**Product**
An electric quadcopter for aerial surveillance and small deliveries.

**Who it is for**
- Security firms, estate managers and rescue teams who travel by car and often work alone.
- We are a specialist maker selling through dealers, who must be able to replace damaged parts with hand tools.

**What it must do**
- Carry 1.2 kg of slung cargo, attached and removed by hand on the ground.
- Hover for 75 minutes on about 160 W without camera gear or cargo, and for at least 50 minutes with the camera.
- Send steady full-HD video. The view must pan 100° each way, look from 15° above level to straight down, and stay level through 30° of roll.

**Limits**
- Take-off mass with full cargo: under 4 kg.
- Packed, with battery and camera fitted: within 800 × 450 × 180 mm.
- One person sets it up without tools.
- At least 100 mm of clear height under the camera and cargo points when parked.
- One leg survives a landing at twice the loaded weight.
- Outdoor use in dry weather, 0 to 35 °C.

**Must work with**
- 21.6 V nominal supply with XT60 plugs (pins 7.2 mm apart), as dealers stock.
- An XT60 outlet for a powered payload of up to 80 W.

**Volume and cost**
- 100 a year.
- Mid-priced: cost matters, but after flight time and repairability.

**Our means**
- A small workshop with machining, cutting, electronics and assembly benches.
- Regular suppliers of sheet metalwork, castings, plastic and rubber parts, printed parts, composites, circuit boards, springs, fasteners and surface finishing.

# The design

**Staying up for 75 minutes**

The hover time sets most of the aircraft. At 160 W, 75 minutes takes 200 Wh. I choose twelve 21700 cells as 6S2P: 21.6 V × 10 Ah = 216 Wh in 890 g. A lithium-polymer pack at about 170 Wh/kg would weigh 1.27 kg for the same energy, and the extra 380 g would raise the hover power.

Large, slow propellers save the most power. I use 381 mm discs on a 650 mm diagonal. Neighbouring motors are then 460 mm apart, which leaves 79 mm between discs. With 330 mm discs the ideal hover power rises in the ratio 381/330, or by 15 %, and 160 W becomes about 185 W. That loses the target.

My mass budget is 2,020 g plus 70 g for the gimbal. Adding up the pieces gives nearer 2.3 kg, an estimate still to be weighed, so I size the loads on 3.5 kg with cargo. Each rotor then lifts 8.6 N in hover. The motor is a bought 4006 outrunner of 330 rpm/V, or 0.029 N m/A. At 12 A it gives 0.35 N m and 16.5 N of thrust. Four give 66 N against 34 N of weight. By proportion, hover takes 0.18 N m against the 0.2 N m rating. That is too close for an estimated mass, so a long hover with full cargo must show that the motors stay cool enough. The drive is direct, and the motor has its own bearings.

**Getting it into the case**

With fixed arms the aircraft measures over 510 mm both ways even with its blades folded, and the case allows 450 mm one way. So the arms fold 45° toward the sides and lie across the body in two parallel pairs. The blades are laid back along the arms first, and the legs swing out to level. Packed, it is 717 mm over the lamps, 383 mm from camera to antenna and 151 mm high.

Each arm ends in a nylon knuckle that fills the 21 mm gap between two plates and turns on a post. The post is 0.3 mm short, so its screws draw the plates onto the knuckle and take out the play. The motor's reaction pushes the arm toward its fold, so a positive lock is needed. A 4 mm sprung pin, 21 mm from the pivot, enters a lug on the knuckle. On a full pack the motor can make about 0.45 N m, which puts 21 N on the pin. A clamping screw would also hold, but it can be forgotten; the pin springs in by itself. A C clip further out only steadies the tube.

Plates and tubes are phenolic laminate. The shop can rout and saw it, and it neither conducts above the power board nor screens the radio. The 16 × 14 mm arm carries 16.5 N × 257 mm = 4.2 N m at the knuckle's mouth. Over a section modulus of 166 mm³ that is 25 MPa, under a third of what the laminate will take. Stiffness is the price: at about 7 GPa the motor rises some 10 mm at peak thrust. Carbon tube would move far less, but costs more. The flight controller's tuning must show that the laminate is stiff enough.

At the tip, aluminium saddles and caps clamp the tube across a 0.4 mm slit, so it needs no holes there. The motor plate screws to the saddles.

**Blades that fold and still hold**

At 6,000 rpm a 10 g blade with its centre 83 mm out pulls 330 N. Beside its 6 mm hole the root has (13 − 6) × 4.4 = 31 mm², so it sees 11 MPa. On a full pack the pull grows with the torque, to 14 MPa. Even three times that at the hole's edge is 42 MPa, under half of what moist glass-filled nylon takes. The pull also straightens the blade, so its hinge needs no lock. Each aircraft takes four blades of each hand, or 400 of each a year. I accept two moulds for these, because the thin twisted section must repeat from blade to blade. The hubs are milled aluminium, with the hinge pins in one piece with the lower plate.

**Camera, pack and cargo all want the belly**

The pack is the heaviest item and belongs near the centre. Its underside is 133 mm above the ground. The camera head reaches 54 mm below its mounting bar, so hung under the pack it would clear the ground by only 79 mm. I put it on the nose instead, on two rails in rubber rings, and set the pack 12 mm aft to help the balance.

The cargo hangs from four printed posts at the ends of the pack. Their eyes lie level with its underside, so the slings do not bear on it. The same posts stop the pack from sliding fore and aft; two straps hold it up.

The gimbal has three bought direct-drive motors of 0.005 N m. They cannot hold an unbalanced head, so each axis runs close to the centre of mass of what it turns. The wind then asks about 0.001 N m, an estimate to be tested. Soft silicone balls isolate the gimbal's base. That base is finned aluminium because the gimbal controller sheds 5 W into it. I estimate 40 K of rise in still air: 75 °C on a 35 °C day, against the controller's limit of 85 °C. Bare metal that hot burns a hand, so while the rotors stand still the controller is set to stay in standby, but for a one-minute check of the camera before take-off. That minute puts 300 J into some 20 g of aluminium, which warms it by 17 K at most.

**Landing on one leg**

Twice the loaded weight is 69 N. The foot stands 62 mm outside the leg's pivot, so the leg is pushed outward with 4.2 N m. A shouldered thumb screw 21 mm from the pivot takes that as 200 N, or 20 MPa on the 2 mm cheek. The strut bends at 22 MPa. The skid is the weak piece: it sees 45 MPa with both feet down, but 69 N × 75 mm / 58 mm³ = 89 MPa on a single foot, which is near what the laminate will take.

**Making a hundred**

The flat laminate pieces are all routed from 2 mm sheet, with inside corners of at least 1.1 mm radius for the router. Knuckles, clips, hangers, gimbal arms and the canopy are laser-sintered nylon, since moulds for that many shapes would not pay at this volume. The canopy's wall is 1.4 mm. The aluminium posts are turned, and the feet are compression-moulded rubber.

**Wires and the order of work**

The power board hangs under the bottom plate. Four speed controllers lie between the plates and plug into it. Three leads run inside each arm tube, past the pivot post and round the tip to the motor. The gimbal's thin bundles pass through its hollow shafts, and stops on every axis keep them from winding up.

The speed controllers have no fuses of their own, and the pack's 60 A fuse stands behind all four. A smaller fault could set a controller's 15 A plug and leads on fire, so each feed has a 20 A fuse, soldered under the power board. One that blows early brings the aircraft down, so it must carry the motor's full current, on a full pack 0.45 / 0.029 = about 16 A. That is already over the plug's 15 A, and the fuse carries 20 A without blowing, so it cannot guard this plug. The feed plugs and sockets must be changed for ones rated above 20 A, and a test must then show that the fuse blows before plug or leads overheat.

Four motors at 16 A would draw 64 A, which is over the pack's own 60 A fuse. The flight controller reads the total current, so it is set to hold that to 55 A: 48 A for the motors at 16.5 N each, and about 6 A for the payload and electronics. A test must show that it cuts back before the pack's fuse blows.

The bottom plate is built first, with locks, legs, posts and board. The arms drop onto their posts, and the top plate closes them in with the flight controller already on it. Then come the rails with tray and gimbal, the canopy, the propellers and the pack. A dealer can change a blade, arm, leg or motor with hand tools. A blown feed fuse is replaced with its power board, which is held by screws and plugs. An arm is replaced with its bonded knuckle, and a skid with its bonded tee.

**Against the brief**

- Cargo, 1.2 kg: met on thrust at 21.6 V, at 1.9 times the loaded weight. A nearly empty pack gives less, so a test must set the voltage at which to land. Attaching by hand is not shown: the slings, with hooks for the 4 mm eyes, are not in the model yet.
- Take-off mass under 4 kg: met, at 3.3 kg by budget or 3.5 kg by estimate.
- Hover for 75 minutes: missed by estimate, and still to be tested. It holds at 2,020 g. At 2.23 kg without the gimbal, power rises to about 186 W and the same 200 Wh last about 65 minutes. So 210 g must come off. Thinner carbon plates and tubes can give only part of that, since all the laminate weighs about 0.3 kg, and they cost more, conduct and screen the radio.
- Hover for 50 minutes with camera: to be tested. About 195 W for lift and at most 24 W for the gimbal use 183 Wh.
- Camera: full-HD module. Pan 120° each way, roll 35°, and from 20° up to straight down. Met; steadiness and the radio link are to be tested.
- Packed size: met, at 717 × 383 × 151 mm.
- No tools: met. The leg screws come right out, though, and can be lost, so each still needs a lanyard.
- Clear height: met, at 119 mm with the camera looking down and rolled to its stop.
- Landing: the cheek, strut and skid pass by calculation with both feet of the leg down; the printed socket and tee, and a single-foot landing, are to be tested. For the single foot the skid must first be made stronger: a solid 10 mm rod would see 53 MPa, but the pair adds some 26 g, which must come off elsewhere on top of the 210 g.
- Dry use, 0 to 35 °C: to be tested. There are no seals against rain.
- Supply and outlet: met at the nominal 21.6 V, where 80 W draws 3.7 A through the 5 A fuse. A nearly empty pack at 18 V gives 4.4 A, which is to be tested over a long run.
- Dealer repair: met.
- Volume: the processes suit 100 a year. Cost: not costed; pieces, moulds and labour must be priced before release.

**Too heavy for 75 minutes**

The model that follows has not lost the 210 g yet. What can come off beyond the laminate has still to be worked out. The weight holds up its release, unless the buyer will take about 65 minutes; so do the feed plugs, the skids, the missing slings, and the tests of the feed fuses and of the 55 A limit.

design.py (build123d, millimetres) builds the pieces and their assembly, and ends with product, the parts list, where each made piece names the folder of its shop programs. Its other words: bodies: what moves as one, the first standing still; joins: how the copies of a body hold; joints: a tree, each at 0 in the pose drawn; stops: copies that meet at the end of a range; cables: drawn only; order: each copy with the way it comes from, and how far; show: about six seconds of the product at work; bends: pressed aside as the other moves; carries: the load of its use; yearly: how many are made in a year; spec: the ratings, loads, sizes and flows of such a product; drives: what moves each axis; tools: tool points with their payload; balances: it walks, flies, swims or balances. Part 1 of 3:

FILE: design.py
"""A folding X quadcopter with a faceted canopy, T legs and a gimbal camera. The nose points to -y."""

import math
from bisect import bisect

from build123d import *


# Centre body
WHEELBASE = 650
PLATE_T = 2
PLATE_GAP = 21
BELLY_Z = 209  # underside of the bottom plate
FLOOR_Z = BELLY_Z + PLATE_T
ARM_Z = FLOOR_Z + PLATE_GAP / 2
ROOF_Z = FLOOR_Z + PLATE_GAP
DECK_Z = ROOF_Z + PLATE_T  # upper face of the top plate and of the motor plates
PLATE_CORNERS = [(43, 79), (64, 51)]  # one quarter of the outline
PLATE_EAR = [(64, 31), (70.5, 25)]  # the bottom plate's shelf for the leg mount
CUTTER_R = 1.1  # inside corners of routed plates
POST_AT = (10, 73)
POST_D, POST_WAIST, POST_COLLAR, POST_RUN = 6, 5, 4.5, 1.5
PIVOT_D, PIVOT_HOLE = 4.8, 5
PIVOT_PINCH = 0.3  # a pivot post is this much short, so that its screws draw the plates onto the hinge: no play, and a drag
POST_THREAD, POST_CORE = 7.5, 9
POST_KEY, POST_PILOT = 2, 2.05  # a hexagon in the middle of each post holds it on a 2 mm key while the first screw goes in or the last comes out
FEED_AT, FEED_WINDOW = (4.5, 20.5), (18, 14)  # the speed controllers' sockets, which stand up through the bottom plate
SIGNAL_HOLE_Y, SIGNAL_HOLE_D = 40, 12
PLUG_WINDOW = (28, 13)
M2_CLEAR, M25_CLEAR, M3_CLEAR = 2.4, 2.7, 3.2
TAPPING_PILOT, TAPPING_DEPTH = 1.7, 5.5  # for a 2.2 tapping screw
SMALL_PILOT, SMALL_CLEAR = 1.3, 1.9  # for a 1.7 tapping screw
TAP_DRILL = {2: 1.6, 2.5: 2.05, 3: 2.5}
GLUE = 0.3  # play of a bonded printed seat
INSERT_D = 3.5  # standard M2.5 heat-set insert
CLIP_W, CLIP_R, CLIP_BACK = 12, 10, 3  # the C clip of arms and legs; its ring lies behind the tube's axis, so the jaws taper
CLIP_GRIP, CLIP_MOUTH, CLIP_LIP, CLIP_FLARE, CLIP_TIP = 0.15, 15.2, 6.5, 15.8, 0.9  # the tube spreads each jaw by the grip when seated (0.3% strain), and by 0.4 in passing (0.75%)
CLIP_SCREWS, CLIP_BOSS, CLIP_WEB = (11.5, 18.5), 5, 1.6
CLIP_SKIN, CLIP_RIBS = 1.2, (-30, 30)  # its back is pocketed from both faces, between two skins and ribs at these angles

# Arms: bearing from +x, sense of the rotor seen from above, bearing of the hub. Each arm folds toward the side, out of its clip.
ARMS = [(225, 1, 139), (315, -1, 35), (45, 1, 140), (135, -1, 44)]
MOTOR_R = WHEELBASE / 2
TUBE_D, TUBE_BORE = 16, 14
ARM_PIVOT_R, ARM_FOLD = 44, 45
ARM_TAIL, ARM_TIP = 7, 28  # tube behind the pivot, and past the motor's axis
ARM_L = MOTOR_R + ARM_TIP - ARM_PIVOT_R + ARM_TAIL
KNUCKLE_W, KNUCKLE_NOSE, KNUCKLE_LIP = 19.5, 24, 1
ARM_STOP_AT = 18  # from the pivot
ARM_CLIP_AT = 34  # the clip steadies the spread arm within the play of its lock
ARM_LOCK_AT, ARM_LOCK_SIDE, ARM_LOCK_LUG, ARM_LOCK_HOLE = 17, 12.5, 8, 4.2  # a sprung pin locks a lug of the knuckle to the bottom plate: 21 N at the motor's 0.45 N m
PLUNGER_HOLE, PLUNGER_BODY, PLUNGER_KNOB = 6, (7.5, 8), (10, 5)  # standard press-in spring plunger
PLUNGER_PIN, PLUNGER_REACH, PLUNGER_TRAVEL = 4, 4, 4.5
CLAMP_AT, CLAMP_W, CLAMP_T, CLAMP_SCREW = 24, 27, 6, 10.5
CLAMP_SLIT, CLAMP_EAR, CLAMP_RING = 0.4, 7.5, 20
MOUNT_W, MOUNT_TAIL, MOUNT_EYE = 30, 68, 8
MOUNT_SLOTS = [(-58, 9, 12), (-58, -9, 12), (-40, 9, 16), (-40, -9, 16), (-56, 0, 16), (-35, 0, 16)]  # x, y, length
LAMP_L, LAMP_NOSE, LAMP_SPIGOT, LAMP_BORE, LAMP_D, LAMP_DOME = 11, 13.5, 8, 11.5, 11, 7.5
LAMP_RIM, LAMP_TIP = 1, 6

# Bought motor 4006, 330 rpm/V, 18 slots and 24 poles; heights from the base's mounting face
MOTOR_D, MOTOR_H = 44.5, 19
MOTOR_PCD = 25  # standard motor base: four M3 on a 25 circle
BASE_FOOT, BASE_CONE, BASE_T = 32, 2.5, 4.2
BASE_VENTS, BASE_VENT_R, BASE_SPOKE, LEAD_NOTCH = 10, (16.5, 20.5), 3.5, 7
BASE_EYE_R, BASE_EYE_D = 12, 6
STEM_D, STEM_H, STEM_SHOULDER = 13, 13, 16
STATOR_D, STATOR_Z, STACK, SLOTS, YOKE_D, TOOTH, COIL = 40, 6.6, 6, 18, 19, 2.2, 1.4
RING_Z, RING_H, RING_BORE, POLES, AIR_GAP = 5, 10, 43.2, 24, 0.3
BELL_Z, BELL_RIM, BELL_BEVEL, BELL_TOP = 14.5, 0.7, 0.8, 25
BELL_VENTS, BELL_VENT_R, BELL_SPOKE = 8, (13.5, 19.5), 3.5
PROP_SCREW = 6  # standard propeller seat: two M3 at 12, pilot 4
SHAFT_D, SHAFT_COLLAR, SHAFT_PLAY, SHAFT_HEAD = 4, 5.4, 0.06, 2

# Propeller 15 x 5.5, folding
PROP_D = 381
HINGE_R, HUB_W, HUB_EYE, HUB_T, HUB_BOSS, HUB_BOSS_H = 22, 11, 16, 2.5, 7, 1.5
ROOT_W, ROOT_T, ROOT_PLAY = 13, 4.4, 0.2  # a blade pulls 330 N at 6,000 rpm: 11 MPa beside its hole
GATE_SINK = 0.6  # a flat on the root's end keeps the gate's vestige, 0.5 at most, clear of the hub's rib
GATE_X = GATE_SINK - ROOT_W / 2
HUB_GAP = ROOT_T + ROOT_PLAY
RIB_T, RIB_GAP, BLADE_FOLD, BLADE_STOW = 3, 0.3, 93, 92.5
CAP_T, CAP_BOSS_H, CAP_WINDOW = 2, 3.4, (19, 7)
HUB_PILOT, HINGE_PIN, BLADE_HOLE = 4.1, 5.8, 6
BLADE_L, BLADE_RAKE = PROP_D / 2 - HINGE_R, 7
BLADE_ROWS = [  # from the hinge; leading and trailing edge across, then in height; thickness; thickness at the edges; camber
    (6, ROOT_W / 2, -ROOT_W / 2, 0, 0, ROOT_T, ROOT_T, 0),
    (14, 7, -8, 0.8, -1.4, 3.6, 2.2, 0.2),
    (23, 8.5, -17, 2.4, -7, 2.9, 1.1, 0.8),
    (32, 9.5, -21.5, 3, -9.6, 2.6, 1, 1.2),
    (48, 10, -21, 3.2, -7.2, 2.4, 0.9, 1.2),
    (85, 9, -17.5, 2.8, -3.2, 2, 0.8, 1),
    (125, 7.5, -13, 2.4, -1, 1.6, 0.7, 0.7),
    (BLADE_L, 5.5, -7.5, 2.1, 0.5, 1.2, 0.7, 0.4),
]
BLADE_SECTIONS = 22

# Legs; the cheek's outline and holes count from the leg's pivot, outward and up
LEG_X, LEG_Z, LEG_SPLAY = 58.5, 199, 18
LEG_FOLD = 90 - LEG_SPLAY
FOOT_D, FOOT_Y, FOOT_NECK, FOOT_L, FOOT_FLOOR, FOOT_GRIP, FOOT_SEAM = 19, 92, 13.5, 18, 3, 0.6, 0.3
LEG_L = (LEG_Z - FOOT_D / 2) / math.cos(math.radians(LEG_SPLAY))
ROD_D, ROD_BORE = 10, 8  # skids and rails
SKID_L = 2 * (FOOT_Y + FOOT_FLOOR)
STRUT_L, STRUT_SEAT = 185, 8
SOCKET_W, SOCKET_L, SOCKET_T, SOCKET_BOSS = 2 * (BELLY_Z - LEG_Z), 24, PLATE_GAP - 0.4, 14
SOCKET_FLUTES, FLUTE = (4.8, 6.6, 8.4), (0.9, 12, 0.8)
LEG_CLIP_AT = 34.3
LOCK_SIDE, LOCK_DOWN, LOCK_FOLDED, LOCK_LUG = -11.7, 17.5, 7, 9  # the lock screw's two holes, beside the strut and down along it
LOCK_D, LOCK_SHOULDER, LOCK_THREAD, LOCK_INSERT = 5, 14, 6, 8.1  # shoulder thumb screw and standard M4 heat-set insert
LOCK_SLOT, LOCK_TURNS = (5.7, 5.1), 30  # the cheek's hole fits across the swing and is free toward the pivot; the turns that take the screw out
TEE_D, TEE_H, TEE_BOLT, TEE_BARREL, TEE_L, TEE_BOSS = 20, 28, 24, 14, 34, 11
CHEEK_TAB, CHEEK_EAR, CHEEK_TOP = (-12.5, -4.5), (13.5, 20.5), 20
CHEEK_FLANK = [(23.5, 10.5), (18, -1), (13.5, -11.5), (10.3, -28), (11.5, -36.5), (9.5, -40.5), (3, -43.5), (-4, -44.5), (-5.5, -47), (-10.5, -47),
               (-14, -43), (-13, -39), (-6.5, -27.5), (-7, -23), (-9.5, -20.5), (-12.5, -10.5), (-12, -2.5), (-16, 0)]
CHEEK_WINDOW, CHEEK_WINDOW_D, CHEEK_SLOT = (2.5, -10.3), 12.4, (6.8, 12)
REAR_FLANK = [*CHEEK_FLANK[:13], (-7, -25), (-10.3, -22), *CHEEK_FLANK[15:]]  # fuller round the lock screw
CHEEK_SCREWS = [(-8.5, 16), (17, 16)]
LEG_MOUNT_H, LEG_MOUNT_WINDOW, WING_X, PILLAR, LEG_STOP = 8, (16, 13), (-2.5, 11), 8, 8
WING_Y = ARM_PIVOT_R * math.sin(math.radians(ARM_FOLD)) - TUBE_D / 2  # the folded arm rests here
WING_SCREW, PILLAR_AT = (7.25, WING_Y - PILLAR / 2), (WING_X[0] + PILLAR / 2, WING_Y - PILLAR / 2)

# Rails, tray and battery
RAIL_X, RAIL_Z = 30, 199
HANGER_W, HANGER_T, HANGER_TOP, HANGER_BORE, HANGER_SCREW, HANGER_Y = 21, 8, 9.5, 14, 7.5, 74
RING_D, RING_FLANGE, RUBBER_GRIP = 17, 1.5, 0.5
RAIL_TIE_Y, RAIL_LANE = (-108, -128), 17  # ties round the gimbal's leads, which lie this many degrees apart
NOSE_Y, NOSE_DROP = -163, 13
RAIL_FRONT, RAIL_L = NOSE_Y - HANGER_T / 2 - RING_FLANGE, 250
TRAY_DROP, TRAY_HANGER_Y, TRAY_L, TRAY_W = 16, 46, 152, 2 * RAIL_X + HANGER_W + 1
TRAY_WINDOWS, TRAY_WINDOW, TRAY_NOTCH = (-45, -13, 13, 45), (26, 16), (48, 16)  # the pack's leads rise through the notch
TRAY_Z = RAIL_Z - TRAY_DROP - PLATE_T
PAD_T, PAD_SIZE = 5, (36, 116)
PACK, PACK_Y = (73, 130, 43), 12  # twelve 21700 cells
PACK_Z = TRAY_Z - PAD_T - PACK[2]
STRAP_Y, STRAP_W, STRAP_T = 29, 16, 1.5
CARGO_X, CARGO_FOOT, CARGO_SCREW, PACK_PLAY = 31, 10, 2.5, 0.5  # four posts stop the pack's ends, and carry the cargo's slings below it
CARGO_STOP, CARGO_RELIEF, CARGO_TIP, CARGO_EYE = 22, 1, 6, 4
CARGO_DROP = PAD_T + PACK[2]  # the eyes lie level with the pack's underside

# Electronics
BOARD, BOARD_CORNER, BOARD_T, BOARD_SPACER = (37, 146), 2, 1.6, 5
BOARD_Z = BELLY_Z - BOARD_SPACER  # solder side; the parts hang below
BOARD_SCREWS, BROACH_HOLE = [(-15, -69), (15, -28), (-15, 28), (15, 69)], 4.2  # standard M2.5 broaching nut
XT60_PITCH, XT60_HOLE, XT60_BODY, XT60_KEY = 7.2, 2.7, (15.5, 8.2), 2.4  # standard XT60 plug; the end with the cut corners is minus
XT60_LUG_AT, XT60_LUG_SLOT = (6.75, 6), (1.7, 0.6)  # standard XT60PW: two soldered anchor lugs
XT30_PITCH, XT30_HOLE, XT30_BODY, XT30_KEY, XT30_FOOT, XT30_NOSE, XT30_L = 5, 1.8, (10.2, 5.2), 1.5, 4, 6, 10  # standard XT30 plug, keyed alike
OUTLET_AT, INLET_AT = (8, -65), (3, 63)
FUSE, FUSE_AT = (3.1, 10.1, 3.1), (12, 16)  # one in each speed controller's feed, under the board
LAMP_SOCKET_X, GIMBAL_SOCKET_X, XH_PITCH = 10, -6.2, 2.5
ESC, ESC_AT, ESC_TIE_Y = (16, 34, 7), (9, 49), 46
PILOT, PILOT_PAD, PILOT_PAD_T = (39, 54, 15), (34, 48), 3
SHELF_AT, SHELF_H, SHELF = (25, 14), 25, (58, 36)
RECEIVER = (32, 32, 9)
RADIO, RADIO_X = (26, 46, 12), 44
AERIAL_D, AERIAL_L, AERIAL_SEAT, COAX_HOLE = 4, 60, 7, 3
HOLDER_SPIGOT, HOLDER_STALK, HOLDER_REACH, HOLDER_HEAD = 10, 6, 28, 7.5

# Canopy: corners of its right half, from the middle of the deck
CANOPY_WALL, CANOPY_POST_D, DRIVER_HOLE = 1.4, 7.5, 6.5
CANOPY_POST = ((BOARD[0] / 2 + RAIL_X - ROD_D / 2) / 2, 58)  # its screws rise midway between board and rail, with 1 to spare all round
RIM, LEDGE, CROWN = 3, 15.5, 45
CROWN_FRONT, CROWN_SIDE, CROWN_REAR = (18, -52, CROWN), (32, -22, CROWN), (14, 6, CROWN)
BROW, CHIN, TEMPLE = (13, -100, 13), (19, -104, RIM), (33, -77, 27.5)
RIM_FRONT, RIM_SIDE, RIM_REAR = (45, -90, RIM), (86, -36, RIM), (78, 67, RIM)
HIP, HAUNCH, EAR, VALLEY = (65, -14, 37), (68, 56, 30), (27, 81, 37), (9, 63, 32)
TAIL, TAIL_NOTCH = (33, 98, RIM), (8, 70, LEDGE)
SCOOP_TIP, SCOOP_FRONT, SCOOP_BROW = (40, -84, LEDGE), (42, -72, LEDGE), (37, -64, 31)
SCOOP_CORNER, SCOOP_TOP, SCOOP_REAR = (58, -46, LEDGE), (52, -35, 35.5), (77, -41, LEDGE)
GILLS, GILL_W = [((-20, 11), (-13, 29)), ((0, 13), (6, 28)), ((19, 15), (24, 27))], 2.6  # y, z of each slot's ends

# Gimbal
BAR_W = 18
BAR_Z = RAIL_Z - NOSE_DROP - PLATE_T
GIMBAL_PLATE, GIMBAL_BASE, GIMBAL_WAIST, GIMBAL_SCREW = 47, 48, 19, 15
DAMPER_AT, DAMPER_H, DAMPER_D, DAMPER_NECK = 17, 9, 10, 5
SERVO_D, SERVO_H, SERVO_SCREW, SERVO_BORE = 19, 8, 6, 4  # gimbal motor
SERVO_CLEAR, SERVO_SINK = 2.2, 4.52  # for its standard M2 countersunk screws
BARREL_D, SERVO_ROOM, SERVO_WALL, DISC_D, DISC_T, NECK_W, COVER_T = 25, 20, 2, 21, 3, 13, 1.5
SEAT_Z = BAR_Z + PLATE_T - DAMPER_H - PLATE_T  # underside of the gimbal base
YAW_Y, YAW_Z = -183, SEAT_Z - SERVO_H  # the axis passes through the centre of mass of all that it turns
ROLL_Y, ROLL_Z = -169, 143  # face of the roll motor's rotor
PITCH_X, PITCH_Y = 4.5, -195  # face of the pitch motor's rotor
ROTOR_SHOWS, ROLL_CUP, PITCH_CUP = 2, 12.5, 14
YAW_WAY, BACK_WAY, ROLL_WAY, PITCH_WAY = 6.3, 13, 6, 12  # the cable way: under the yaw rotor, behind and before the roll rotor, beside the pitch rotor
WAY, LEAD_HOLE = (3, 5), 3.5  # each way passes a micro-coaxial plug, 3 x 1, end first
BUSH_HOLE, BUSH_FLANGE = 4.5, (5.5, 0.5)  # nylon bushes keep the leads off the edges of the aluminium base
YAW_RANGE, ROLL_RANGE, PITCH_RANGE = (-125, 125), (-40, 40), (-95, 25)  # from stop to stop; the controller keeps 5 degrees short of each
LUG_R, LUG_ANGLE, LUG_DEPTH, LUG_PLAY = (9.7, 11.2), 24, 2, 0.3  # each axis has a lug in an arc slot inside its motor's housing
COVER_SCREW = 2.3  # under the yaw rotor
DISC_BEVEL, BRIDGE_H, BRIDGE_WAY = 2, 8, 5  # the yaw arm's disc clears the rolling head; two webs beside the leads tie it to the neck
GIMBAL_BOX, GIMBAL_BOX_Y, BOX_SCREW, BOX_THREAD = (22, 24, 5), NOSE_Y + 9, 9, 3.5  # controller
YAW_CUP_D, YAW_CUP_H, YAW_SLOT_R = BARREL_D + 1, SERVO_H - 0.5, 12.1
FIN_T, FIN_H, FIN_X, FIN_PITCH = 1, 6, 3, 5  # the base sheds the controller's 5 W: 40 K over still air, 15 K in flight
FINS = [(-3, 23), (-4, 23), (-7, 12), (-11, 12), (-11, 12)]  # from the centre line outward: each fin's ends, from the middle of the dampers
TRIM_D, TRIM_BORE, TRIM_T, LID_T = 23, 17, 1.4, 1
LID_SEAT = PITCH_CUP - LID_T - TRIM_T + 0.2  # the ring stands a little proud
CAMERA_END, CAMERA_WALL, WINDOW_X, WINDOW, WINDOW_Y, WINDOW_BACK = -20, 1.5, -9.5, (18, 10.5), 14.5, 4
CAMERA_CAP_T, CAP_SCREW = 2, 7.2  # its screw lies behind the pitch axis

ON = (Align.CENTER, Align.CENTER, Align.MIN)
UNDER = (Align.CENTER, Align.CENTER, Align.MAX)


# ---------------------------------------------------------------- patterns and outlines
def four(x, y):
    return [(x, y), (-x, y), (-x, -y), (x, -y)]


def turned(x, y, angle):
    c, s = math.cos(math.radians(angle)), math.sin(math.radians(angle))
    return (x * c - y * s, x * s + y * c)


def mirrored(quarter):
    """A whole outline from its corners in the first quadrant, which run from the y axis toward the x axis."""
    half = quarter + [(x, -y) for x, y in reversed(quarter)]
    return (half + [(-x, y) for x, y in reversed(half)])[::-1]


def vents(radii, count, spoke, corner, start=0):
    """Windows between two radii, parted by straight spokes."""
    with BuildSketch() as windows:
        Circle(radii[1])
        Circle(radii[0], mode=Mode.SUBTRACT)
        with PolarLocations(sum(radii) / 2, count, start):
            Rectangle(radii[1], spoke, mode=Mode.SUBTRACT)
        fillet(windows.vertices(), corner)
    return windows.sketch


def sector(radii, start, end):
    """A piece of a ring between two bearings."""
    with BuildSketch() as piece:
        Circle(radii[1])
        Circle(radii[0], mode=Mode.SUBTRACT)
        Polygon((0, 0), *[turned(2 * radii[1], 0, start + (end - start) * k / 4) for k in range(5)], align=None, mode=Mode.INTERSECT)
    return piece.sketch


def lathe_outline(points):
    """Half a section in the XZ plane, from (radius, height) corners."""
    with BuildSketch(Plane.XZ) as half:
        with BuildLine():
            Polyline(points, close=True)
        make_face()
    return half.sketch


ARM_PIVOTS = [turned(ARM_PIVOT_R, 0, bearing) for bearing, _, _ in ARMS]
ARM_STOPS = [turned(ARM_PIVOT_R + ARM_STOP_AT, sense * (KNUCKLE_W + PIVOT_D) / 2, bearing) for bearing, sense, _ in ARMS]
ARM_LOCKS = [turned(ARM_PIVOT_R + ARM_LOCK_AT, -sense * ARM_LOCK_SIDE, bearing) for bearing, sense, _ in ARMS]
ARM_CLIP_SCREWS = [turned(ARM_PIVOT_R + ARM_CLIP_AT, sense * back, bearing) for bearing, sense, _ in ARMS for back in CLIP_SCREWS]
LEG_CLIP_SCREWS = [turned(-back, -LEG_CLIP_AT, LEG_SPLAY) for back in CLIP_SCREWS]
SOCKET_LOCKS = [(LOCK_SIDE, -LOCK_DOWN), (LOCK_SIDE, -LOCK_FOLDED)]
CHEEK_LOCKS = [turned(*hole, LEG_SPLAY + fold) for hole, fold in zip(SOCKET_LOCKS, (0, LEG_FOLD))]
WING_SCREWS, PILLAR_SCREWS = (four(LEG_X + x, y) for x, y in (WING_SCREW, PILLAR_AT))
POSTS = ARM_PIVOTS + ARM_STOPS + four(*POST_AT)
BASE_EYES = [turned(BASE_EYE_R, 0, 90 * k) for k in (1, 2, 3)]
MOTOR_SCREWS = [turned(MOTOR_PCD / 2, 0, 45 + 90 * k) for k in range(4)]
FEED_HOLES = [(x, y + end * XT30_PITCH / 2) for x, y in four(*FEED_AT) for end in (-1, 1)]
BOX_SCREWS = [(0, GIMBAL_BOX_Y + end * BOX_SCREW) for end in (-1, 1)]
CARGO_POSTS = [(x, PACK_Y + y) for x, y in four(CARGO_X, PACK[1] / 2 + PACK_PLAY + CARGO_FOOT / 2)]
CARGO_SCREWS = [(x + dx, y) for x, y in CARGO_POSTS for dx in (-CARGO_SCREW, CARGO_SCREW)]
PIN_HOLES = [(x + side * XT60_PITCH / 2, y) for x, y in (OUTLET_AT, INLET_AT) for side in (-1, 1)]
LUG_SLOTS = [(x + side * XT60_LUG_AT[0], y + math.copysign(XT60_LUG_AT[1], y)) for x, y in (OUTLET_AT, INLET_AT) for side in (-1, 1)]


def hanger_screws(*stations):
    return [(side * RAIL_X + dx, y) for y in stations for side in (-1, 1) for dx in (-HANGER_SCREW, HANGER_SCREW)]


# ---------------------------------------------------------------- centre body
def make_bottom_plate():
    with BuildPart() as plate:
        with BuildSketch() as outline:
            Polygon(*mirrored(PLATE_CORNERS + PLATE_EAR), align=None)
            fillet(outline.vertices(), 4)
            Rectangle(*PLUG_WINDOW, mode=Mode.SUBTRACT)
            fillet(outline.vertices().filter_by(lambda v: abs(v.X) < 20), 3)
            with Locations(*four(LEG_X + sum(CHEEK_TAB) / 2, (PLATE_GAP + PLATE_T) / 2)):  # slots for the cheeks' tabs
                SlotCenterToCenter(CHEEK_TAB[1] - CHEEK_TAB[0] + 2 * CUTTER_R, PLATE_T + 0.2, mode=Mode.SUBTRACT)
            with Locations(*[(side * (ESC_AT[0] + ESC[0] / 2 + 0.7), end * ESC_TIE_Y) for side in (-1, 1) for end in (-1, 1)]):
                SlotCenterToCenter(2.5, 2 * CUTTER_R, rotation=90, mode=Mode.SUBTRACT)  # for the cable ties
            with Locations((0, FEED_AT[1]), (0, -FEED_AT[1])):
                RectangleRounded(*FEED_WINDOW, 3, mode=Mode.SUBTRACT)
        extrude(amount=PLATE_T)
        for places, d in ((POSTS + WING_SCREWS, M3_CLEAR), (BOARD_SCREWS, BROACH_HOLE), (ARM_LOCKS, PLUNGER_HOLE),
                          (hanger_screws(-HANGER_Y, HANGER_Y) + ARM_CLIP_SCREWS, M2_CLEAR), (four(*CANOPY_POST), DRIVER_HOLE)):
            with Locations(*places):
                Hole(d / 2)
    return plate.part


def make_top_plate():
    with BuildPart() as plate:
        with BuildSketch() as outline:
            Polygon(*mirrored(PLATE_CORNERS), align=None)
            fillet(outline.vertices(), 4)
            with Locations((0, SIGNAL_HOLE_Y), (0, -SIGNAL_HOLE_Y)):
                Circle(SIGNAL_HOLE_D / 2, mode=Mode.SUBTRACT)
            with Locations((0, CANOPY_POST[1] + 2), (0, -CANOPY_POST[1] - 2)):  # air for the speed controllers
                SlotOverall(26, 12, mode=Mode.SUBTRACT)
            with Locations((-RADIO_X, 0)):
                RectangleRounded(18, 44, 5, mode=Mode.SUBTRACT)
        extrude(amount=PLATE_T)
        for places, d in ((POSTS + PILLAR_SCREWS + four(*SHELF_AT), M3_CLEAR), (four(*CANOPY_POST), M25_CLEAR), (ARM_CLIP_SCREWS, M2_CLEAR)):
            with Locations(*places):
                Hole(d / 2)
    return plate.part


def post(length, outside):
    """M3 in both ends and a hexagon between; outside is its outline from an end toward the middle."""
    core = TAP_DRILL[3] / 2
    inside = [(1.5, 0), (1.5, POST_THREAD), (core, POST_THREAD), (core, POST_CORE - 0.7), (POST_PILOT / 2, POST_CORE - 0.55)]
    whole = lambda half: half + [(r, length - z) for r, z in reversed(half)]
    with BuildPart() as piece:
        revolve(lathe_outline(whole(outside) + whole(inside)[::-1]), Axis.Z)
        with BuildSketch():
            RegularPolygon(POST_KEY / 2, 6, major_radius=False)
        extrude(amount=length, mode=Mode.SUBTRACT)
    return piece.part


def make_plate_post():
    r = POST_D / 2
    return post(PLATE_GAP, [(r - 0.3, 0), (r, 0.3), (r, POST_COLLAR), (POST_WAIST / 2, POST_COLLAR + POST_RUN)])


def make_pivot_post():
    return post(PLATE_GAP - PIVOT_PINCH, [(PIVOT_D / 2 - 0.3, 0), (PIVOT_D / 2, 0.3)])


def make_stop_post():
    return post(PLATE_GAP, [(PIVOT_D / 2 - 0.3, 0), (PIVOT_D / 2, 0.3)])


def make_tube_clip():
    """A C spring on two screw bosses that stand between the plates, or between a leg's cheeks. The tube lies along z and leaves toward +x."""
    r, mouth, flare = TUBE_D / 2, CLIP_MOUTH / 2, CLIP_FLARE / 2
    throat = math.sqrt((r - CLIP_GRIP) ** 2 - mouth ** 2)
    near, far = CLIP_SCREWS
    tip = (CLIP_BACK + CLIP_LIP, flare + CLIP_TIP)  # from the ring's centre
    touch = turned(CLIP_R, 0, math.degrees(math.atan2(tip[1], tip[0]) + math.acos(CLIP_R / math.hypot(*tip))))
    with BuildSketch() as seat:
        Circle(r)
        split(bisect_by=Plane.YZ, keep=Keep.BOTTOM)
        lip = [(0, r), (throat, mouth), (CLIP_LIP, flare), (TUBE_D, flare)]
        Polygon(*[(x, -y) for x, y in lip], *reversed(lip), align=None)
    with BuildPart() as clip:
        with BuildSketch():
            with Locations((-CLIP_BACK, 0)):
                Circle(CLIP_R)
                Polygon((touch[0], -touch[1]), (tip[0], -tip[1]), tip, touch, align=None)
            with Locations((-(r + far) / 2, 0)):
                Rectangle(far - r, CLIP_WEB)  # rib
            add(seat.sketch, mode=Mode.SUBTRACT)
        extrude(amount=CLIP_W / 2, both=True)
        with BuildSketch(Plane.XY.offset(CLIP_WEB / 2), Plane.XY.offset(-CLIP_W / 2)) as pockets:
            with Locations((-CLIP_BACK, 0)):
                Circle(CLIP_R - CLIP_SKIN)
            Circle(r + CLIP_SKIN, mode=Mode.SUBTRACT)
            for angle in CLIP_RIBS:
                Rectangle(2 * PLATE_GAP, CLIP_SKIN, rotation=angle, mode=Mode.SUBTRACT)
            fillet(pockets.vertices(), 0.3)
        extrude(amount=(CLIP_W - CLIP_WEB) / 2, mode=Mode.SUBTRACT)
        with Locations((-(near + far) / 2, 0)):
            Box(far - near, PLATE_GAP, CLIP_WEB)
        with Locations(Plane.XZ), Locations((-near, 0), (-far, 0)):
            Cylinder(CLIP_BOSS / 2, PLATE_GAP)
            Cylinder(TAPPING_PILOT / 2, PLATE_GAP, mode=Mode.SUBTRACT)
    return clip.part


def pivot_hole(d=PIVOT_HOLE):
    """Through a hinge that fills the gap between two plates, along z, with a lead-in at each end."""
    r, half = d / 2, PLATE_GAP / 2
    with BuildPart() as hole:
        revolve(lathe_outline([(0, -half), (r + 0.4, -half), (r, 0.4 - half), (r, half - 0.4), (r + 0.4, half), (0, half)]), Axis.Z)
    return hole.part


def faceted(facets, inside, grow=0.0):
    """The convex body round the point inside, bounded by planes of three corners each, which are moved out by grow."""
    with BuildPart() as lump:
        Box(400, 400, 200)
        for a, b, c in facets:
            normal = (Vector(b) - Vector(a)).cross(Vector(c) - Vector(a))
            outward = normal if normal.dot(Vector(a) - Vector(inside)) > 0 else -normal
            split(bisect_by=Plane(a, z_dir=outward).offset(grow), keep=Keep.BOTTOM)
    return lump.part


def left(corner):
    return (-corner[0], *corner[1:])


def canopy_body(wall):
    """The canopy as one solid, less a wall all round."""
    pairs = lambda facets: facets + [tuple(map(left, facet)) for facet in facets]
    level = lambda z: ((0, 0, z), (1, 0, z), (0, 1, z))
    across = lambda a, b: (a, left(a), b)
    dome = [level(CROWN), level(RIM - 2 * wall), across(CROWN_FRONT, BROW), across(BROW, CHIN), across(EAR, TAIL)] + pairs([
        (BROW, TEMPLE, RIM_FRONT), (TEMPLE, RIM_FRONT, RIM_SIDE), (CROWN_FRONT, TEMPLE, HIP), (CROWN_FRONT, CROWN_SIDE, HIP), (CROWN_SIDE, HIP, EAR),
        (CROWN_SIDE, CROWN_REAR, EAR), (HIP, HAUNCH, EAR), (RIM_SIDE, RIM_REAR, HIP), (HAUNCH, EAR, TAIL)])
    scoop = [level(LEDGE), (SCOOP_TIP, SCOOP_FRONT, SCOOP_BROW), (SCOOP_FRONT, SCOOP_CORNER, SCOOP_TOP), (SCOOP_CORNER, SCOOP_TOP, SCOOP_REAR)]
    side_scoop = faceted(scoop, (80, -70, CROWN), wall)
    valley = faceted([across(CROWN_REAR, VALLEY)] + pairs([(CROWN_REAR, VALLEY, EAR)]), (0, 60, 2 * CROWN), wall)
    notch = faceted([level(LEDGE), across(VALLEY, TAIL_NOTCH)] + pairs([(VALLEY, EAR, TAIL_NOTCH)]), (0, 100, CROWN), wall)
    return faceted(dome, (0, 0, LEDGE), -wall) - side_scoop - mirror(side_scoop, Plane.YZ) - valley - notch


def make_canopy():
    skin, room = canopy_body(0), canopy_body(CANOPY_WALL)
    with BuildPart() as posts:
        with Locations(*four(*CANOPY_POST)):
            Cylinder(CANOPY_POST_D / 2, CROWN, align=ON)
    with BuildPart() as canopy:
        add(skin)
        add(room - posts.part, mode=Mode.SUBTRACT)
        with Locations(*four(*CANOPY_POST)):
            Cylinder(CANOPY_POST_D / 2, RIM, align=ON)
            Cylinder(INSERT_D / 2, 7, align=ON, mode=Mode.SUBTRACT)  # for M2.5 heat-set inserts
        for side in (-1, 1):
            with BuildSketch(Plane.YZ.offset(side * HIP[0])):
                for low, high in GILLS:
                    SlotCenterPoint(((low[0] + high[0]) / 2, (low[1] + high[1]) / 2), high, GILL_W)
            extrude(amount=side * 20, mode=Mode.SUBTRACT)
    return canopy.part


def make_receiver_shelf():
    with BuildPart() as shelf:
        with BuildSketch():
            RectangleRounded(*SHELF, 4)
            with Locations((SHELF_AT[0] - 2, 0), (2 - SHELF_AT[0], 0)):
                SlotOverall(18, 6, rotation=90, mode=Mode.SUBTRACT)
        extrude(amount=PLATE_T)
        with Locations(*four(*SHELF_AT)):
            Hole(M3_CLEAR / 2)
    return shelf.part


def foam_pad(size, thick):
    with BuildPart() as pad:
        with BuildSketch():
            RectangleRounded(*size, 4)
        extrude(amount=thick)
    return pad.part


def make_damping_pad():
    return foam_pad(PILOT_PAD, PILOT_PAD_T)


def make_power_board():
    """The bare board with its parts' side up. It is fitted upside down, so its x runs against the aircraft's."""
    with BuildPart() as board:
        with BuildSketch():
            RectangleRounded(*BOARD, BOARD_CORNER)
        extrude(amount=BOARD_T)
        for places, d in ((BOARD_SCREWS, M25_CLEAR), (PIN_HOLES, XT60_HOLE), (FEED_HOLES, XT30_HOLE)):
            with Locations(*map(left, places)):
                Hole(d / 2)
        with BuildSketch():
            with Locations(*map(left, LUG_SLOTS)):
                SlotOverall(*XT60_LUG_SLOT, rotation=90)
        extrude(amount=BOARD_T, mode=Mode.SUBTRACT)
    return board.part


def make_antenna_holder():
    """It plugs a rail's rear end at z = 0. An antenna sits in its head along z, or hangs from it toward -y; the lead leaves toward +y."""
    spigot, stalk, head, seat = (ROD_BORE - GLUE) / 2, HOLDER_STALK / 2, HOLDER_HEAD / 2, (AERIAL_D + GLUE) / 2
    end = HOLDER_REACH + head + AERIAL_SEAT
    with BuildPart() as holder:
        revolve(lathe_outline([(0, -HOLDER_SPIGOT), (spigot - 0.4, -HOLDER_SPIGOT), (spigot, 0.4 - HOLDER_SPIGOT), (spigot, 0), (ROD_D / 2, 0), (ROD_D / 2, 2), (stalk, 6),
                               (stalk, HOLDER_REACH), (head - 0.3, HOLDER_REACH + 2), (head - 0.3, end), (0, end)]), Axis.Z)
        with Locations(Plane.XZ.shift_origin((0, 0, HOLDER_REACH)).offset(-head)):
            Cylinder(head, HOLDER_HEAD + AERIAL_SEAT, align=ON)
            Cylinder(COAX_HOLE / 2, HOLDER_HEAD, align=ON, mode=Mode.SUBTRACT)
            with Locations((0, 0, HOLDER_HEAD)):
                Cylinder(seat, AERIAL_SEAT, align=ON, mode=Mode.SUBTRACT)
        with Locations((0, 0, end)):
            Cylinder(seat, AERIAL_SEAT, align=UNDER, mode=Mode.SUBTRACT)
            Cylinder(COAX_HOLE / 2 - 0.1, AERIAL_SEAT + head, align=UNDER, mode=Mode.SUBTRACT)
    return holder.part


# ---------------------------------------------------------------- arms
def tube(d, bore, length, cross_hole=None):
    """A length of tube along z; cross_hole is (height, diameter), along y."""
    with BuildPart() as piece:
        with BuildSketch():
            Circle(d / 2)
            Circle(bore / 2, mode=Mode.SUBTRACT)
        extrude(amount=length)
        if cross_hole:
            with Locations(Plane.XZ.shift_origin((0, 0, cross_hole[0]))):
                Cylinder(cross_hole[1] / 2, 2 * d, mode=Mode.SUBTRACT)
    return piece.part


def make_arm_tube():
    return tube(TUBE_D, TUBE_BORE, ARM_L, (ARM_TAIL, PIVOT_HOLE))


def make_arm_knuckle():
    """The tube lies along z; the pivot is the y axis. It fills the gap between the plates. Its -x side meets the stop post.
    The lock's pin rides on the lug on its other side while the arm is folded, and springs into the lug's hole when it is spread."""
    seat, lock = (TUBE_D + GLUE) / 2, Vector(ARM_LOCK_SIDE, ARM_LOCK_AT)
    with BuildPart() as knuckle:
        with BuildSketch(Plane.XY.offset(-ARM_TAIL - KNUCKLE_LIP)):
            RectangleRounded(KNUCKLE_W, PLATE_GAP, 4)
        extrude(amount=ARM_TAIL + KNUCKLE_LIP + KNUCKLE_NOSE)
        with BuildSketch(Plane.XZ):
            SlotCenterPoint((lock + Vector(ARM_LOCK_LUG / 2, KNUCKLE_NOSE - ARM_LOCK_LUG / 2 - 0.2)) / 2, lock, ARM_LOCK_LUG)
        extrude(amount=PLATE_GAP / 2, both=True)
        revolve(lathe_outline([(0, -KNUCKLE_NOSE), (TUBE_BORE / 2, -KNUCKLE_NOSE), (TUBE_BORE / 2, -ARM_TAIL), (seat, -ARM_TAIL), (seat, KNUCKLE_NOSE - 0.5),
                               (seat + 0.5, KNUCKLE_NOSE), (0, KNUCKLE_NOSE)]), Axis.Z, mode=Mode.SUBTRACT)
        with Locations(Plane.XZ):
            add(pivot_hole(), mode=Mode.SUBTRACT)
            with Locations(lock):
                add(pivot_hole(ARM_LOCK_HOLE), mode=Mode.SUBTRACT)
    return knuckle.part


def make_clamp_saddle():
    """The upper half of a motor clamp; the tube lies along z, and y is up."""
    with BuildPart() as saddle:
        with BuildSketch():
            with Locations((0, CLAMP_SLIT / 2)):
                Rectangle(CLAMP_W, (PLATE_GAP - CLAMP_SLIT) / 2, align=(Align.CENTER, Align.MIN))
            Circle(TUBE_D / 2, mode=Mode.SUBTRACT)
        extrude(amount=CLAMP_T / 2, both=True)
        with Locations(Plane.XZ), Locations((CLAMP_SCREW, 0), (-CLAMP_SCREW, 0)):
            Cylinder(2.5 / 2, 2 * PLATE_GAP, mode=Mode.SUBTRACT)  # M2.5: the motor plate's screws from above, the cap's from below
    return saddle.part


def make_clamp_cap():
    with BuildPart() as cap:
        with BuildSketch() as outline:
            Rectangle(CLAMP_W, 2 * CLAMP_EAR)
            Circle(CLAMP_RING / 2)
            fillet(outline.vertices().filter_by(lambda v: abs(abs(v.Y) - CLAMP_EAR) < 0.01 and abs(v.X) < CLAMP_SCREW), 2.1)
            Circle(TUBE_D / 2, mode=Mode.SUBTRACT)
            with Locations((0, -CLAMP_SLIT / 2)):
                Rectangle(2 * CLAMP_W, CLAMP_W, align=(Align.CENTER, Align.MIN), mode=Mode.SUBTRACT)
        extrude(amount=CLAMP_T / 2, both=True)
        with Locations(Plane.XZ), Locations((CLAMP_SCREW, 0), (-CLAMP_SCREW, 0)):
            Cylinder(M25_CLEAR / 2, 2 * PLATE_GAP, mode=Mode.SUBTRACT)
    return cap.part


def make_motor_plate():
    with BuildPart() as plate:
        with BuildSketch():
            with Locations(((ARM_TIP - MOUNT_TAIL) / 2, 0)):
                RectangleRounded(ARM_TIP + MOUNT_TAIL, MOUNT_W, 3)
            for x, y, length in MOUNT_SLOTS:
                with Locations((x, y)):
                    SlotOverall(length, 5, mode=Mode.SUBTRACT)
        extrude(amount=PLATE_T)
        for places, d in (([(0, 0)], MOUNT_EYE), (MOTOR_SCREWS, M3_CLEAR), (four(CLAMP_AT, CLAMP_SCREW), M25_CLEAR)):
            with Locations(*places):
                Hole(d / 2)
    return plate.part


def make_lamp_body():
    """It plugs the tube's end at z = 0; the motor's leads enter by the slot toward +y."""
    spigot, seat, stop = (TUBE_BORE - GLUE) / 2, (LAMP_D + GLUE) / 2, LAMP_L - 2
    with BuildPart() as body:
        revolve(lathe_outline([(LAMP_BORE / 2, -LAMP_SPIGOT), (spigot - 0.3, -LAMP_SPIGOT), (spigot, 0.5 - LAMP_SPIGOT), (spigot, 0), (TUBE_D / 2, 0), (TUBE_D / 2, 5),
                               (LAMP_NOSE / 2, LAMP_L), (seat, LAMP_L), (seat, stop), (seat - 1, stop), (seat - 1, stop - 1), (LAMP_BORE / 2, stop - 2.5)]), Axis.Z)
        with BuildSketch(Plane.XZ):
            with Locations((0, 5)):
                RectangleRounded(LEAD_NOTCH, 5.5, 1.5)
        extrude(amount=-TUBE_D, mode=Mode.SUBTRACT)
    return body.part


# ---------------------------------------------------------------- motors, bought as units; their two bearings stay undrawn
def lead_notch():
    with BuildSketch() as notch:
        with Locations((MOTOR_D / 2, 0)):
            RectangleRounded(MOTOR_D - 2 * BASE_VENT_R[0] + 4, LEAD_NOTCH, 1.6)
    return notch.sketch


def make_motor_base():
    stem, bore = STEM_D / 2, (SHAFT_D + SHAFT_PLAY) / 2
    outside = [(BASE_FOOT / 2, 0), (MOTOR_D / 2, BASE_CONE), (MOTOR_D / 2, BASE_T), (STEM_SHOULDER / 2, BASE_T), (STEM_SHOULDER / 2, STATOR_Z),
               (stem, STATOR_Z), (stem, STEM_H - 0.4), (stem - 0.4, STEM_H)]
    windows = vents(BASE_VENT_R, BASE_VENTS, BASE_SPOKE, 1.6, 180 / BASE_VENTS)
    with BuildPart() as base:
        revolve(lathe_outline(outside + [(bore, STEM_H), (bore, 0)]), Axis.Z)
        with BuildSketch():
            add(windows.faces().filter_by(lambda f: abs(f.center().Y) > 1 or f.center().X < 0))
            add(lead_notch())
            with Locations(*BASE_EYES):
                Circle(BASE_EYE_D / 2)
            with Locations(*MOTOR_SCREWS):
                Circle(3 / 2)  # M3
        extrude(amount=BASE_T, mode=Mode.SUBTRACT)
    return base.part


def make_motor_bell():
    spigot, shoulder = RING_BORE / 2, RING_Z + RING_H
    with BuildPart() as bell:
        revolve(lathe_outline([(SHAFT_D / 2, BELL_Z), (spigot, BELL_Z), (spigot, shoulder), (MOTOR_D / 2, shoulder), (MOTOR_D / 2, shoulder + BELL_RIM),
                               (MOTOR_D / 2 - BELL_BEVEL, shoulder + BELL_RIM + BELL_BEVEL), (BELL_TOP / 2, MOTOR_H), (SHAFT_D / 2, MOTOR_H)]), Axis.Z)
        with BuildSketch():
            add(vents(BELL_VENT_R, BELL_VENTS, BELL_SPOKE, 2.1))
            with Locations((PROP_SCREW, 0), (-PROP_SCREW, 0)):
                Circle(3 / 2)  # M3
        extrude(amount=MOTOR_H, mode=Mode.SUBTRACT)
    return bell.part


def make_motor_shaft():
    """With its end screw and washer; its tip is the propeller's pilot."""
    r, collar, top = SHAFT_D / 2, SHAFT_COLLAR / 2, MOTOR_H + HUB_T
    with BuildPart() as shaft:
        revolve(lathe_outline([(0, -SHAFT_HEAD), (collar, -SHAFT_HEAD), (collar, -SHAFT_PLAY), (r, -SHAFT_PLAY), (r, STEM_H + SHAFT_PLAY), (collar, STEM_H + SHAFT_PLAY), (collar, BELL_Z),
                               (r, BELL_Z), (r, top - 0.5), (r - 0.3, top), (0, top)]), Axis.Z)
    return shaft.part


def make_stator_core():
    with BuildPart() as core:
        with BuildSketch(Plane.XY.offset(STATOR_Z)):
            Circle(STATOR_D / 2)
            Circle(STATOR_D / 2 - 1, mode=Mode.SUBTRACT)
            with PolarLocations(STATOR_D / 2, SLOTS, 180 / SLOTS):
                Rectangle(4, 1.4, mode=Mode.SUBTRACT)  # slot mouths
            Circle(YOKE_D / 2)
            with PolarLocations((STATOR_D + YOKE_D) / 4 - 0.5, SLOTS):
                Rectangle((STATOR_D - YOKE_D) / 2, TOOTH)
            Circle(STEM_D / 2, mode=Mode.SUBTRACT)
        extrude(amount=STACK)
    return core.part


def make_stator_winding():
    inner, outer = YOKE_D / 2 + 1, STATOR_D / 2 - 1.4
    with BuildPart() as coil:
        for radius, width in ((inner, 3.4), (outer, 5.4)):
            with BuildSketch(Plane.YZ.offset(radius)) as turns:
                Rectangle(width, STACK + 2 * COIL)
                chamfer(turns.vertices(), 0.9)
        loft(ruled=True)
        Box(STATOR_D, TOOTH, STACK, mode=Mode.SUBTRACT)
    with BuildPart() as winding:
        with Locations((0, 0, STATOR_Z + STACK / 2)), PolarLocations(0, SLOTS):
            add(coil.part)
        with BuildSketch(Plane.XY.offset(STATOR_Z - 0.9)):  # links from coil to coil
            Circle(inner + 1)
            Circle(inner - 0.8, mode=Mode.SUBTRACT)
        extrude(amount=0.7)
    return winding.part


def make_magnet_ring():
    with BuildPart() as ring:
        with BuildSketch(Plane.XY.offset(STATOR_Z - 0.5)):
            Circle(RING_BORE / 2)
            Circle(STATOR_D / 2 + AIR_GAP, mode=Mode.SUBTRACT)
            with PolarLocations(RING_BORE / 2, POLES):
                Rectangle(5, 1, mode=Mode.SUBTRACT)
        extrude(amount=STACK + 1)
        with BuildSketch(Plane.XY.offset(RING_Z)):
            Circle(MOTOR_D / 2)
            Circle(RING_BORE / 2, mode=Mode.SUBTRACT)
        extrude(amount=RING_H)
    return ring.part


# ---------------------------------------------------------------- propellers
def hub_outline():
    with BuildSketch() as outline:
        SlotCenterToCenter(2 * HINGE_R, HUB_W)
        Circle(HUB_EYE / 2)
        fillet(outline.vertices().filter_by(lambda v: abs(v.X) < HUB_EYE / 2 and abs(v.Y) > 1), 8)
    return outline.sketch


def make_hub_plate():
    rib = HINGE_R - ROOT_W / 2 - RIB_GAP - RIB_T / 2
    with BuildPart() as hub:
        extrude(hub_outline(), HUB_T)
        with Locations((rib, 0, HUB_T), (-rib, 0, HUB_T)):
            Box(RIB_T, HUB_W, HUB_GAP, align=ON)  # they carry the cap and stop the blades
        with Locations((HINGE_R, 0), (-HINGE_R, 0)):
            Cylinder(HUB_BOSS / 2, HUB_BOSS_H, align=UNDER)
            Cylinder(HINGE_PIN / 2, HUB_T + HUB_GAP, align=ON)  # the blade is dropped on this pin
            Hole(3 / 2)  # M3
        with Locations((PROP_SCREW, 0), (-PROP_SCREW, 0)):
            Hole(M3_CLEAR / 2)
        Hole(HUB_PILOT / 2)
    return hub.part


def make_hub_cap():
    with BuildPart() as cap:
        with BuildSketch():
            add(hub_outline())
            SlotOverall(*CAP_WINDOW, mode=Mode.SUBTRACT)
        extrude(amount=CAP_T)
        with Locations((HINGE_R, 0), (-HINGE_R, 0)):
            Cylinder(HUB_BOSS / 2 + 0.5, CAP_BOSS_H, align=ON)
            Hole(M3_CLEAR / 2)
    return cap.part


def blade_rows():
    """BLADE_ROWS at even steps, on curves that pass through them without overshoot."""
    rows = BLADE_ROWS
    rates = [[(v - u) / (b[0] - a[0]) for u, v in zip(a, b)] for a, b in zip(rows, rows[1:])]
    slopes = [[1] + [0] * 7, *([2 * p * q / (p + q) if p * q > 0 else 0 for p, q in zip(a, b)] for a, b in zip(rates, rates[1:])), rates[-1]]
    even = []
    for i in range(BLADE_SECTIONS):
        x = rows[0][0] + (BLADE_L - rows[0][0]) * i / (BLADE_SECTIONS - 1)
        k = min(bisect([row[0] for row in rows], x), len(rows) - 1) - 1
        h = rows[k + 1][0] - rows[k][0]
        t = (x - rows[k][0]) / h
        even.append([(1 + 2 * t) * (1 - t) ** 2 * a + t * (1 - t) ** 2 * h * p + t * t * (3 - 2 * t) * b + t * t * (t - 1) * h * q
                     for a, b, p, q in zip(rows[k], rows[k + 1], slopes[k], slopes[k + 1])])
    return even


def blade_line(row, face, sense):
    """From the leading to the trailing edge of a section: its back (face 1), its mean line (0) or its underside (-1)."""
    x, lead, trail, lead_z, trail_z, thick, edge, camber = row
    points = []
    for k in range(7):
        t = k / 6
        u = t * (0.3 + 0.7 * t)
        z = lead_z + (trail_z - lead_z) * u + 4 * camber * u * (1 - u) + face * (edge + (thick - edge) * 4 * t * (1 - t)) / 2
        points.append(Vector(x, sense * (lead + (trail - lead) * u), z))
    return Edge.make_spline(points, parameters=list(range(7)))


def blade(sense):
    """The hinge is the z axis, and the blade points to +x."""
    sections = []
    for row in blade_rows():
        back, under = blade_line(row, 1, sense), blade_line(row, -1, sense)
        sections.append(Face(Wire([back, Edge.make_line(back @ 1, under @ 1), under.reversed(), Edge.make_line(under @ 0, back @ 0)])))
    _, lead, trail = BLADE_ROWS[-1][:3]
    with BuildPart() as piece:
        loft(sections)
        rake = Vector(lead - 2 - trail, -sense * BLADE_RAKE, 0)
        split(bisect_by=Plane((BLADE_L, sense * (lead - 2), 0), z_dir=rake), keep=Keep.BOTTOM)
        with BuildSketch():
            Circle(ROOT_W / 2)
            Rectangle(BLADE_ROWS[0][0], ROOT_W, align=(Align.MIN, Align.CENTER))
            split(bisect_by=Plane.YZ.offset(GATE_X), keep=Keep.TOP)  # flat for the gate
        extrude(amount=ROOT_T / 2, both=True)
        r, half = BLADE_HOLE / 2, ROOT_T / 2
        revolve(lathe_outline([(0, -half), (r + 0.3, -half), (r, 0.3 - half), (r, half), (0, half)]), Axis.Z, mode=Mode.SUBTRACT)
    return piece.part


def make_blade_ccw():
    return blade(1)


def make_blade_cw():
    return blade(-1)

# ---------------------------------------------------------------- legs
def make_leg_mount():
    """It stands between the plates over the leg's pivot; x points outward."""
    with BuildPart() as mount:
        with BuildSketch() as outline:
            with Locations(((CHEEK_TAB[0] + CHEEK_EAR[1]) / 2, 0)):
                Rectangle(CHEEK_EAR[1] - CHEEK_TAB[0], PLATE_GAP)
            with Locations((sum(WING_X) / 2, 0)):
                Rectangle(WING_X[1] - WING_X[0], 2 * WING_Y)
            fillet(outline.vertices().filter_by(lambda v: abs(v.Y) < PLATE_GAP and WING_X[0] - 1 < v.X < WING_X[1] + 1), 2.1)
            with Locations((sum(x for x, _ in CHEEK_SCREWS) / 2, 0)):
                RectangleRounded(*LEG_MOUNT_WINDOW, 3, mode=Mode.SUBTRACT)
        extrude(amount=LEG_MOUNT_H)
        with Locations((CHEEK_EAR[1] - LEG_STOP / 2, 0)):
            Box(LEG_STOP, PLATE_GAP, PLATE_T, align=UNDER)  # beside the plate's edge: the folded leg stops on it
        for end in (-1, 1):
            with Locations((WING_SCREW[0], end * WING_SCREW[1])):
                Hole(3 / 2)  # M3
            with Locations((PILLAR_AT[0], end * PILLAR_AT[1], PLATE_GAP)):  # it carries the top plate
                Box(PILLAR, PILLAR, PLATE_GAP - LEG_MOUNT_H, align=UNDER)
                Cylinder(TAP_DRILL[3] / 2, POST_THREAD + 2, align=UNDER, mode=Mode.SUBTRACT)
                Cylinder(3 / 2, POST_THREAD, align=UNDER, mode=Mode.SUBTRACT)  # M3
        for x, z in CHEEK_SCREWS:
            with Locations(Plane((x, 0, LEG_Z + z - FLOOR_Z), z_dir=(0, 1, 0))):
                Cylinder(TAP_DRILL[2.5] / 2, PLATE_GAP, mode=Mode.SUBTRACT)
                with Locations((0, 0, PLATE_GAP / 2), (0, 0, -PLATE_GAP / 2)):
                    Cylinder(2.5 / 2, 2 * POST_THREAD, mode=Mode.SUBTRACT)  # M2.5 from both sides
    return mount.part


def cheek(flank, locked):
    edge = BELLY_Z - LEG_Z
    top = [(CHEEK_FLANK[-1][0], edge), (CHEEK_TAB[0], edge), (CHEEK_TAB[0], CHEEK_TOP), (CHEEK_TAB[1], CHEEK_TOP), (CHEEK_TAB[1], edge),
           (CHEEK_EAR[0], edge), (CHEEK_EAR[0], CHEEK_TOP), (CHEEK_EAR[1], CHEEK_TOP)]
    with BuildPart() as plate:
        with BuildSketch() as outline:
            Polygon(*reversed(top + flank), align=None)
            fillet(outline.vertices(), CUTTER_R)
            if locked:
                for x, y in CHEEK_LOCKS:
                    with Locations((x, y)):
                        SlotOverall(*LOCK_SLOT, rotation=math.degrees(math.atan2(y, x)), mode=Mode.SUBTRACT)
            else:
                with Locations(CHEEK_WINDOW):
                    Circle(CHEEK_WINDOW_D / 2, mode=Mode.SUBTRACT)
                    with Locations((0, -CHEEK_SLOT[1] / 2)):
                        SlotCenterToCenter(CHEEK_SLOT[1], CHEEK_SLOT[0], rotation=90, mode=Mode.SUBTRACT)
        extrude(amount=PLATE_T)
        for places, d in [([(0, 0)], M3_CLEAR), (CHEEK_SCREWS, M25_CLEAR), (LEG_CLIP_SCREWS, M2_CLEAR)]:
            with Locations(*places):
                Hole(d / 2)
    return plate.part


def make_front_cheek():
    return cheek(CHEEK_FLANK, False)


def make_rear_cheek():
    return cheek(REAR_FLANK, True)


def make_leg_socket():
    """The pivot is the y axis; the strut leaves toward -z. The lock screw goes into the lower hole of its rib when the leg is down, and into the upper when it is folded."""
    seat, floor = (TUBE_D + GLUE) / 2, STRUT_L + STRUT_SEAT - LEG_L
    half, head, step = SOCKET_W / 2, SOCKET_W / 2 - 0.3, CHEEK_EAR[1] - LEG_STOP  # up to the step, it folds clear of the bottom plate
    with BuildPart() as socket:
        with BuildSketch(Plane.XZ):
            Circle(head)
            Polygon((head, 0), (-head, 0), (-half, -3), (-half, -SOCKET_L), (half, -SOCKET_L), (half, -step - 1), (head, -step), align=None)
        extrude(amount=SOCKET_T / 2, both=True)
        with BuildSketch(Plane.XZ):  # the rib fills the gap between the cheeks
            with Locations((LOCK_SIDE, -(LOCK_DOWN + LOCK_FOLDED) / 2)):
                SlotCenterToCenter(LOCK_DOWN - LOCK_FOLDED, LOCK_LUG, rotation=90)
        extrude(amount=PLATE_GAP / 2, both=True)
        with Locations(*[(x, side * SOCKET_T / 2, 3 + FLUTE[1] / 2 - SOCKET_L) for x in SOCKET_FLUTES for side in (-1, 1)]):
            Box(FLUTE[0], 2 * FLUTE[2], FLUTE[1], mode=Mode.SUBTRACT)
        with Locations(Plane.XZ):
            Cylinder(SOCKET_BOSS / 2, PLATE_GAP)  # the cheeks pinch it
            add(pivot_hole(), mode=Mode.SUBTRACT)
            with Locations(*SOCKET_LOCKS):
                Cylinder(LOCK_D / 2, PLATE_GAP, mode=Mode.SUBTRACT)
        revolve(lathe_outline([(0, floor), (0, -SOCKET_L), (seat + 0.5, -SOCKET_L), (seat, 0.5 - SOCKET_L), (seat, floor)]), Axis.Z, mode=Mode.SUBTRACT)
    return socket.part


def make_leg_strut():
    return tube(TUBE_D, TUBE_BORE, STRUT_L, (TEE_BOLT - STRUT_SEAT, M25_CLEAR))


def make_leg_tee():
    """The skid lies along y; the strut stands along z."""
    r, seat, barrel, bore = TEE_D / 2, (TUBE_D + GLUE) / 2, TEE_BARREL / 2, (ROD_D + GLUE) / 2
    half = [(barrel - 0.5, TEE_L / 2), (barrel + 0.6, TEE_L / 2 - 1), (barrel + 0.6, TEE_L / 2 - 3), (barrel, TEE_L / 2 - 4)]
    with BuildPart() as sleeve:
        revolve(lathe_outline([(0, TEE_L / 2)] + half + [(x, -z) for x, z in reversed(half)] + [(0, -TEE_L / 2)]), Axis.Z)
    with BuildPart() as tee:
        revolve(lathe_outline([(0, -1), (barrel - 0.8, -1), (r, STRUT_SEAT - 1), (r, TEE_H - 3.5), (r + 0.6, TEE_H - 3), (r + 0.6, TEE_H), (0, TEE_H)]), Axis.Z)
        with Locations((-r, 0, TEE_H - 1.5)):
            Box(7, 8, 2)  # thumb lip
        with Locations(Plane.XZ):
            add(sleeve.part)
            Cylinder(bore, 2 * TEE_L, mode=Mode.SUBTRACT)
            with Locations((0, TEE_BOLT)):
                Cylinder(3.2, 2 * TEE_BOSS)
                Cylinder(M25_CLEAR / 2, 2 * TEE_BOSS, mode=Mode.SUBTRACT)
        revolve(lathe_outline([(0, STRUT_SEAT), (seat, STRUT_SEAT), (seat, TEE_H - 0.5), (seat + 0.5, TEE_H), (0, TEE_H)]), Axis.Z, mode=Mode.SUBTRACT)
    return tee.part


def make_skid():
    return tube(ROD_D, ROD_BORE, SKID_L)


def make_foot():
    """A ball on a neck; the skid enters from -z."""
    bore, neck = (ROD_D - FOOT_GRIP) / 2, FOOT_NECK / 2
    with BuildPart() as foot:
        Sphere(FOOT_D / 2)
        with Locations(Plane.XZ):
            Cylinder(FOOT_D / 2 + FOOT_SEAM, 2 * FOOT_SEAM)
        revolve(lathe_outline([(0, 0), (0, -FOOT_L), (neck - 0.5, -FOOT_L), (neck + 0.8, -FOOT_L / 2), (neck + 1.2, -FOOT_L / 2 + 0.5), (neck + 1.4, 0)]), Axis.Z)
        revolve(lathe_outline([(0, FOOT_FLOOR), (0, -FOOT_L), (bore + 0.5, -FOOT_L), (bore, 1 - FOOT_L), (bore, FOOT_FLOOR)]), Axis.Z, mode=Mode.SUBTRACT)
    return foot.part


# ---------------------------------------------------------------- rails and battery tray
def make_rail():
    return tube(ROD_D, ROD_BORE, RAIL_L)


def hanger(drop):
    """An eye for a rubber ring, along z, on a foot at y = -drop."""
    with BuildPart() as eye:
        with BuildSketch() as outline:
            with Locations((0, -drop)):
                Rectangle(HANGER_W, drop + HANGER_TOP, align=(Align.CENTER, Align.MIN))
            fillet(outline.vertices().group_by(Axis.Y)[-1], HANGER_TOP)
            Circle(HANGER_BORE / 2, mode=Mode.SUBTRACT)
        extrude(amount=HANGER_T / 2, both=True)
        chamfer(eye.edges().filter_by(GeomType.CIRCLE).filter_by(lambda e: abs(e.radius - HANGER_BORE / 2) < 0.01), 0.4)
        with Locations(*[Plane((x, -drop, 0), z_dir=(0, -1, 0)) for x in (-HANGER_SCREW, HANGER_SCREW)]):
            Cylinder(TAPPING_PILOT / 2, TAPPING_DEPTH, align=UNDER, mode=Mode.SUBTRACT)
    return eye.part


def make_rail_hanger():
    return hanger(BELLY_Z - RAIL_Z)


def make_tray_hanger():
    return hanger(TRAY_DROP)


def make_nose_hanger():
    return hanger(NOSE_DROP)


def make_battery_tray():
    with BuildPart() as tray:
        with BuildSketch() as outline:
            with Locations((0, PACK_Y)):
                Rectangle(TRAY_W, TRAY_L)
                with Locations((0, (TRAY_L - TRAY_NOTCH[1]) / 2)):
                    Rectangle(*TRAY_NOTCH, mode=Mode.SUBTRACT)
                fillet(outline.vertices(), 5)
            with Locations(*four(PACK[0] / 2 + 5, STRAP_Y)):
                RectangleRounded(10, STRAP_W + 4, 2, mode=Mode.SUBTRACT)  # notches for the straps
            with Locations(*[(0, y) for y in TRAY_WINDOWS]):
                RectangleRounded(*TRAY_WINDOW, 4, mode=Mode.SUBTRACT)
            with Locations((RAIL_X - 2, 0), (2 - RAIL_X, 0)):
                SlotOverall(34, 12, rotation=90, mode=Mode.SUBTRACT)
        extrude(amount=PLATE_T)
        for places, d in ((hanger_screws(-TRAY_HANGER_Y, TRAY_HANGER_Y) + CARGO_SCREWS, M2_CLEAR), (four(*CANOPY_POST), DRIVER_HOLE)):
            with Locations(*places):
                Hole(d / 2)
    return tray.part
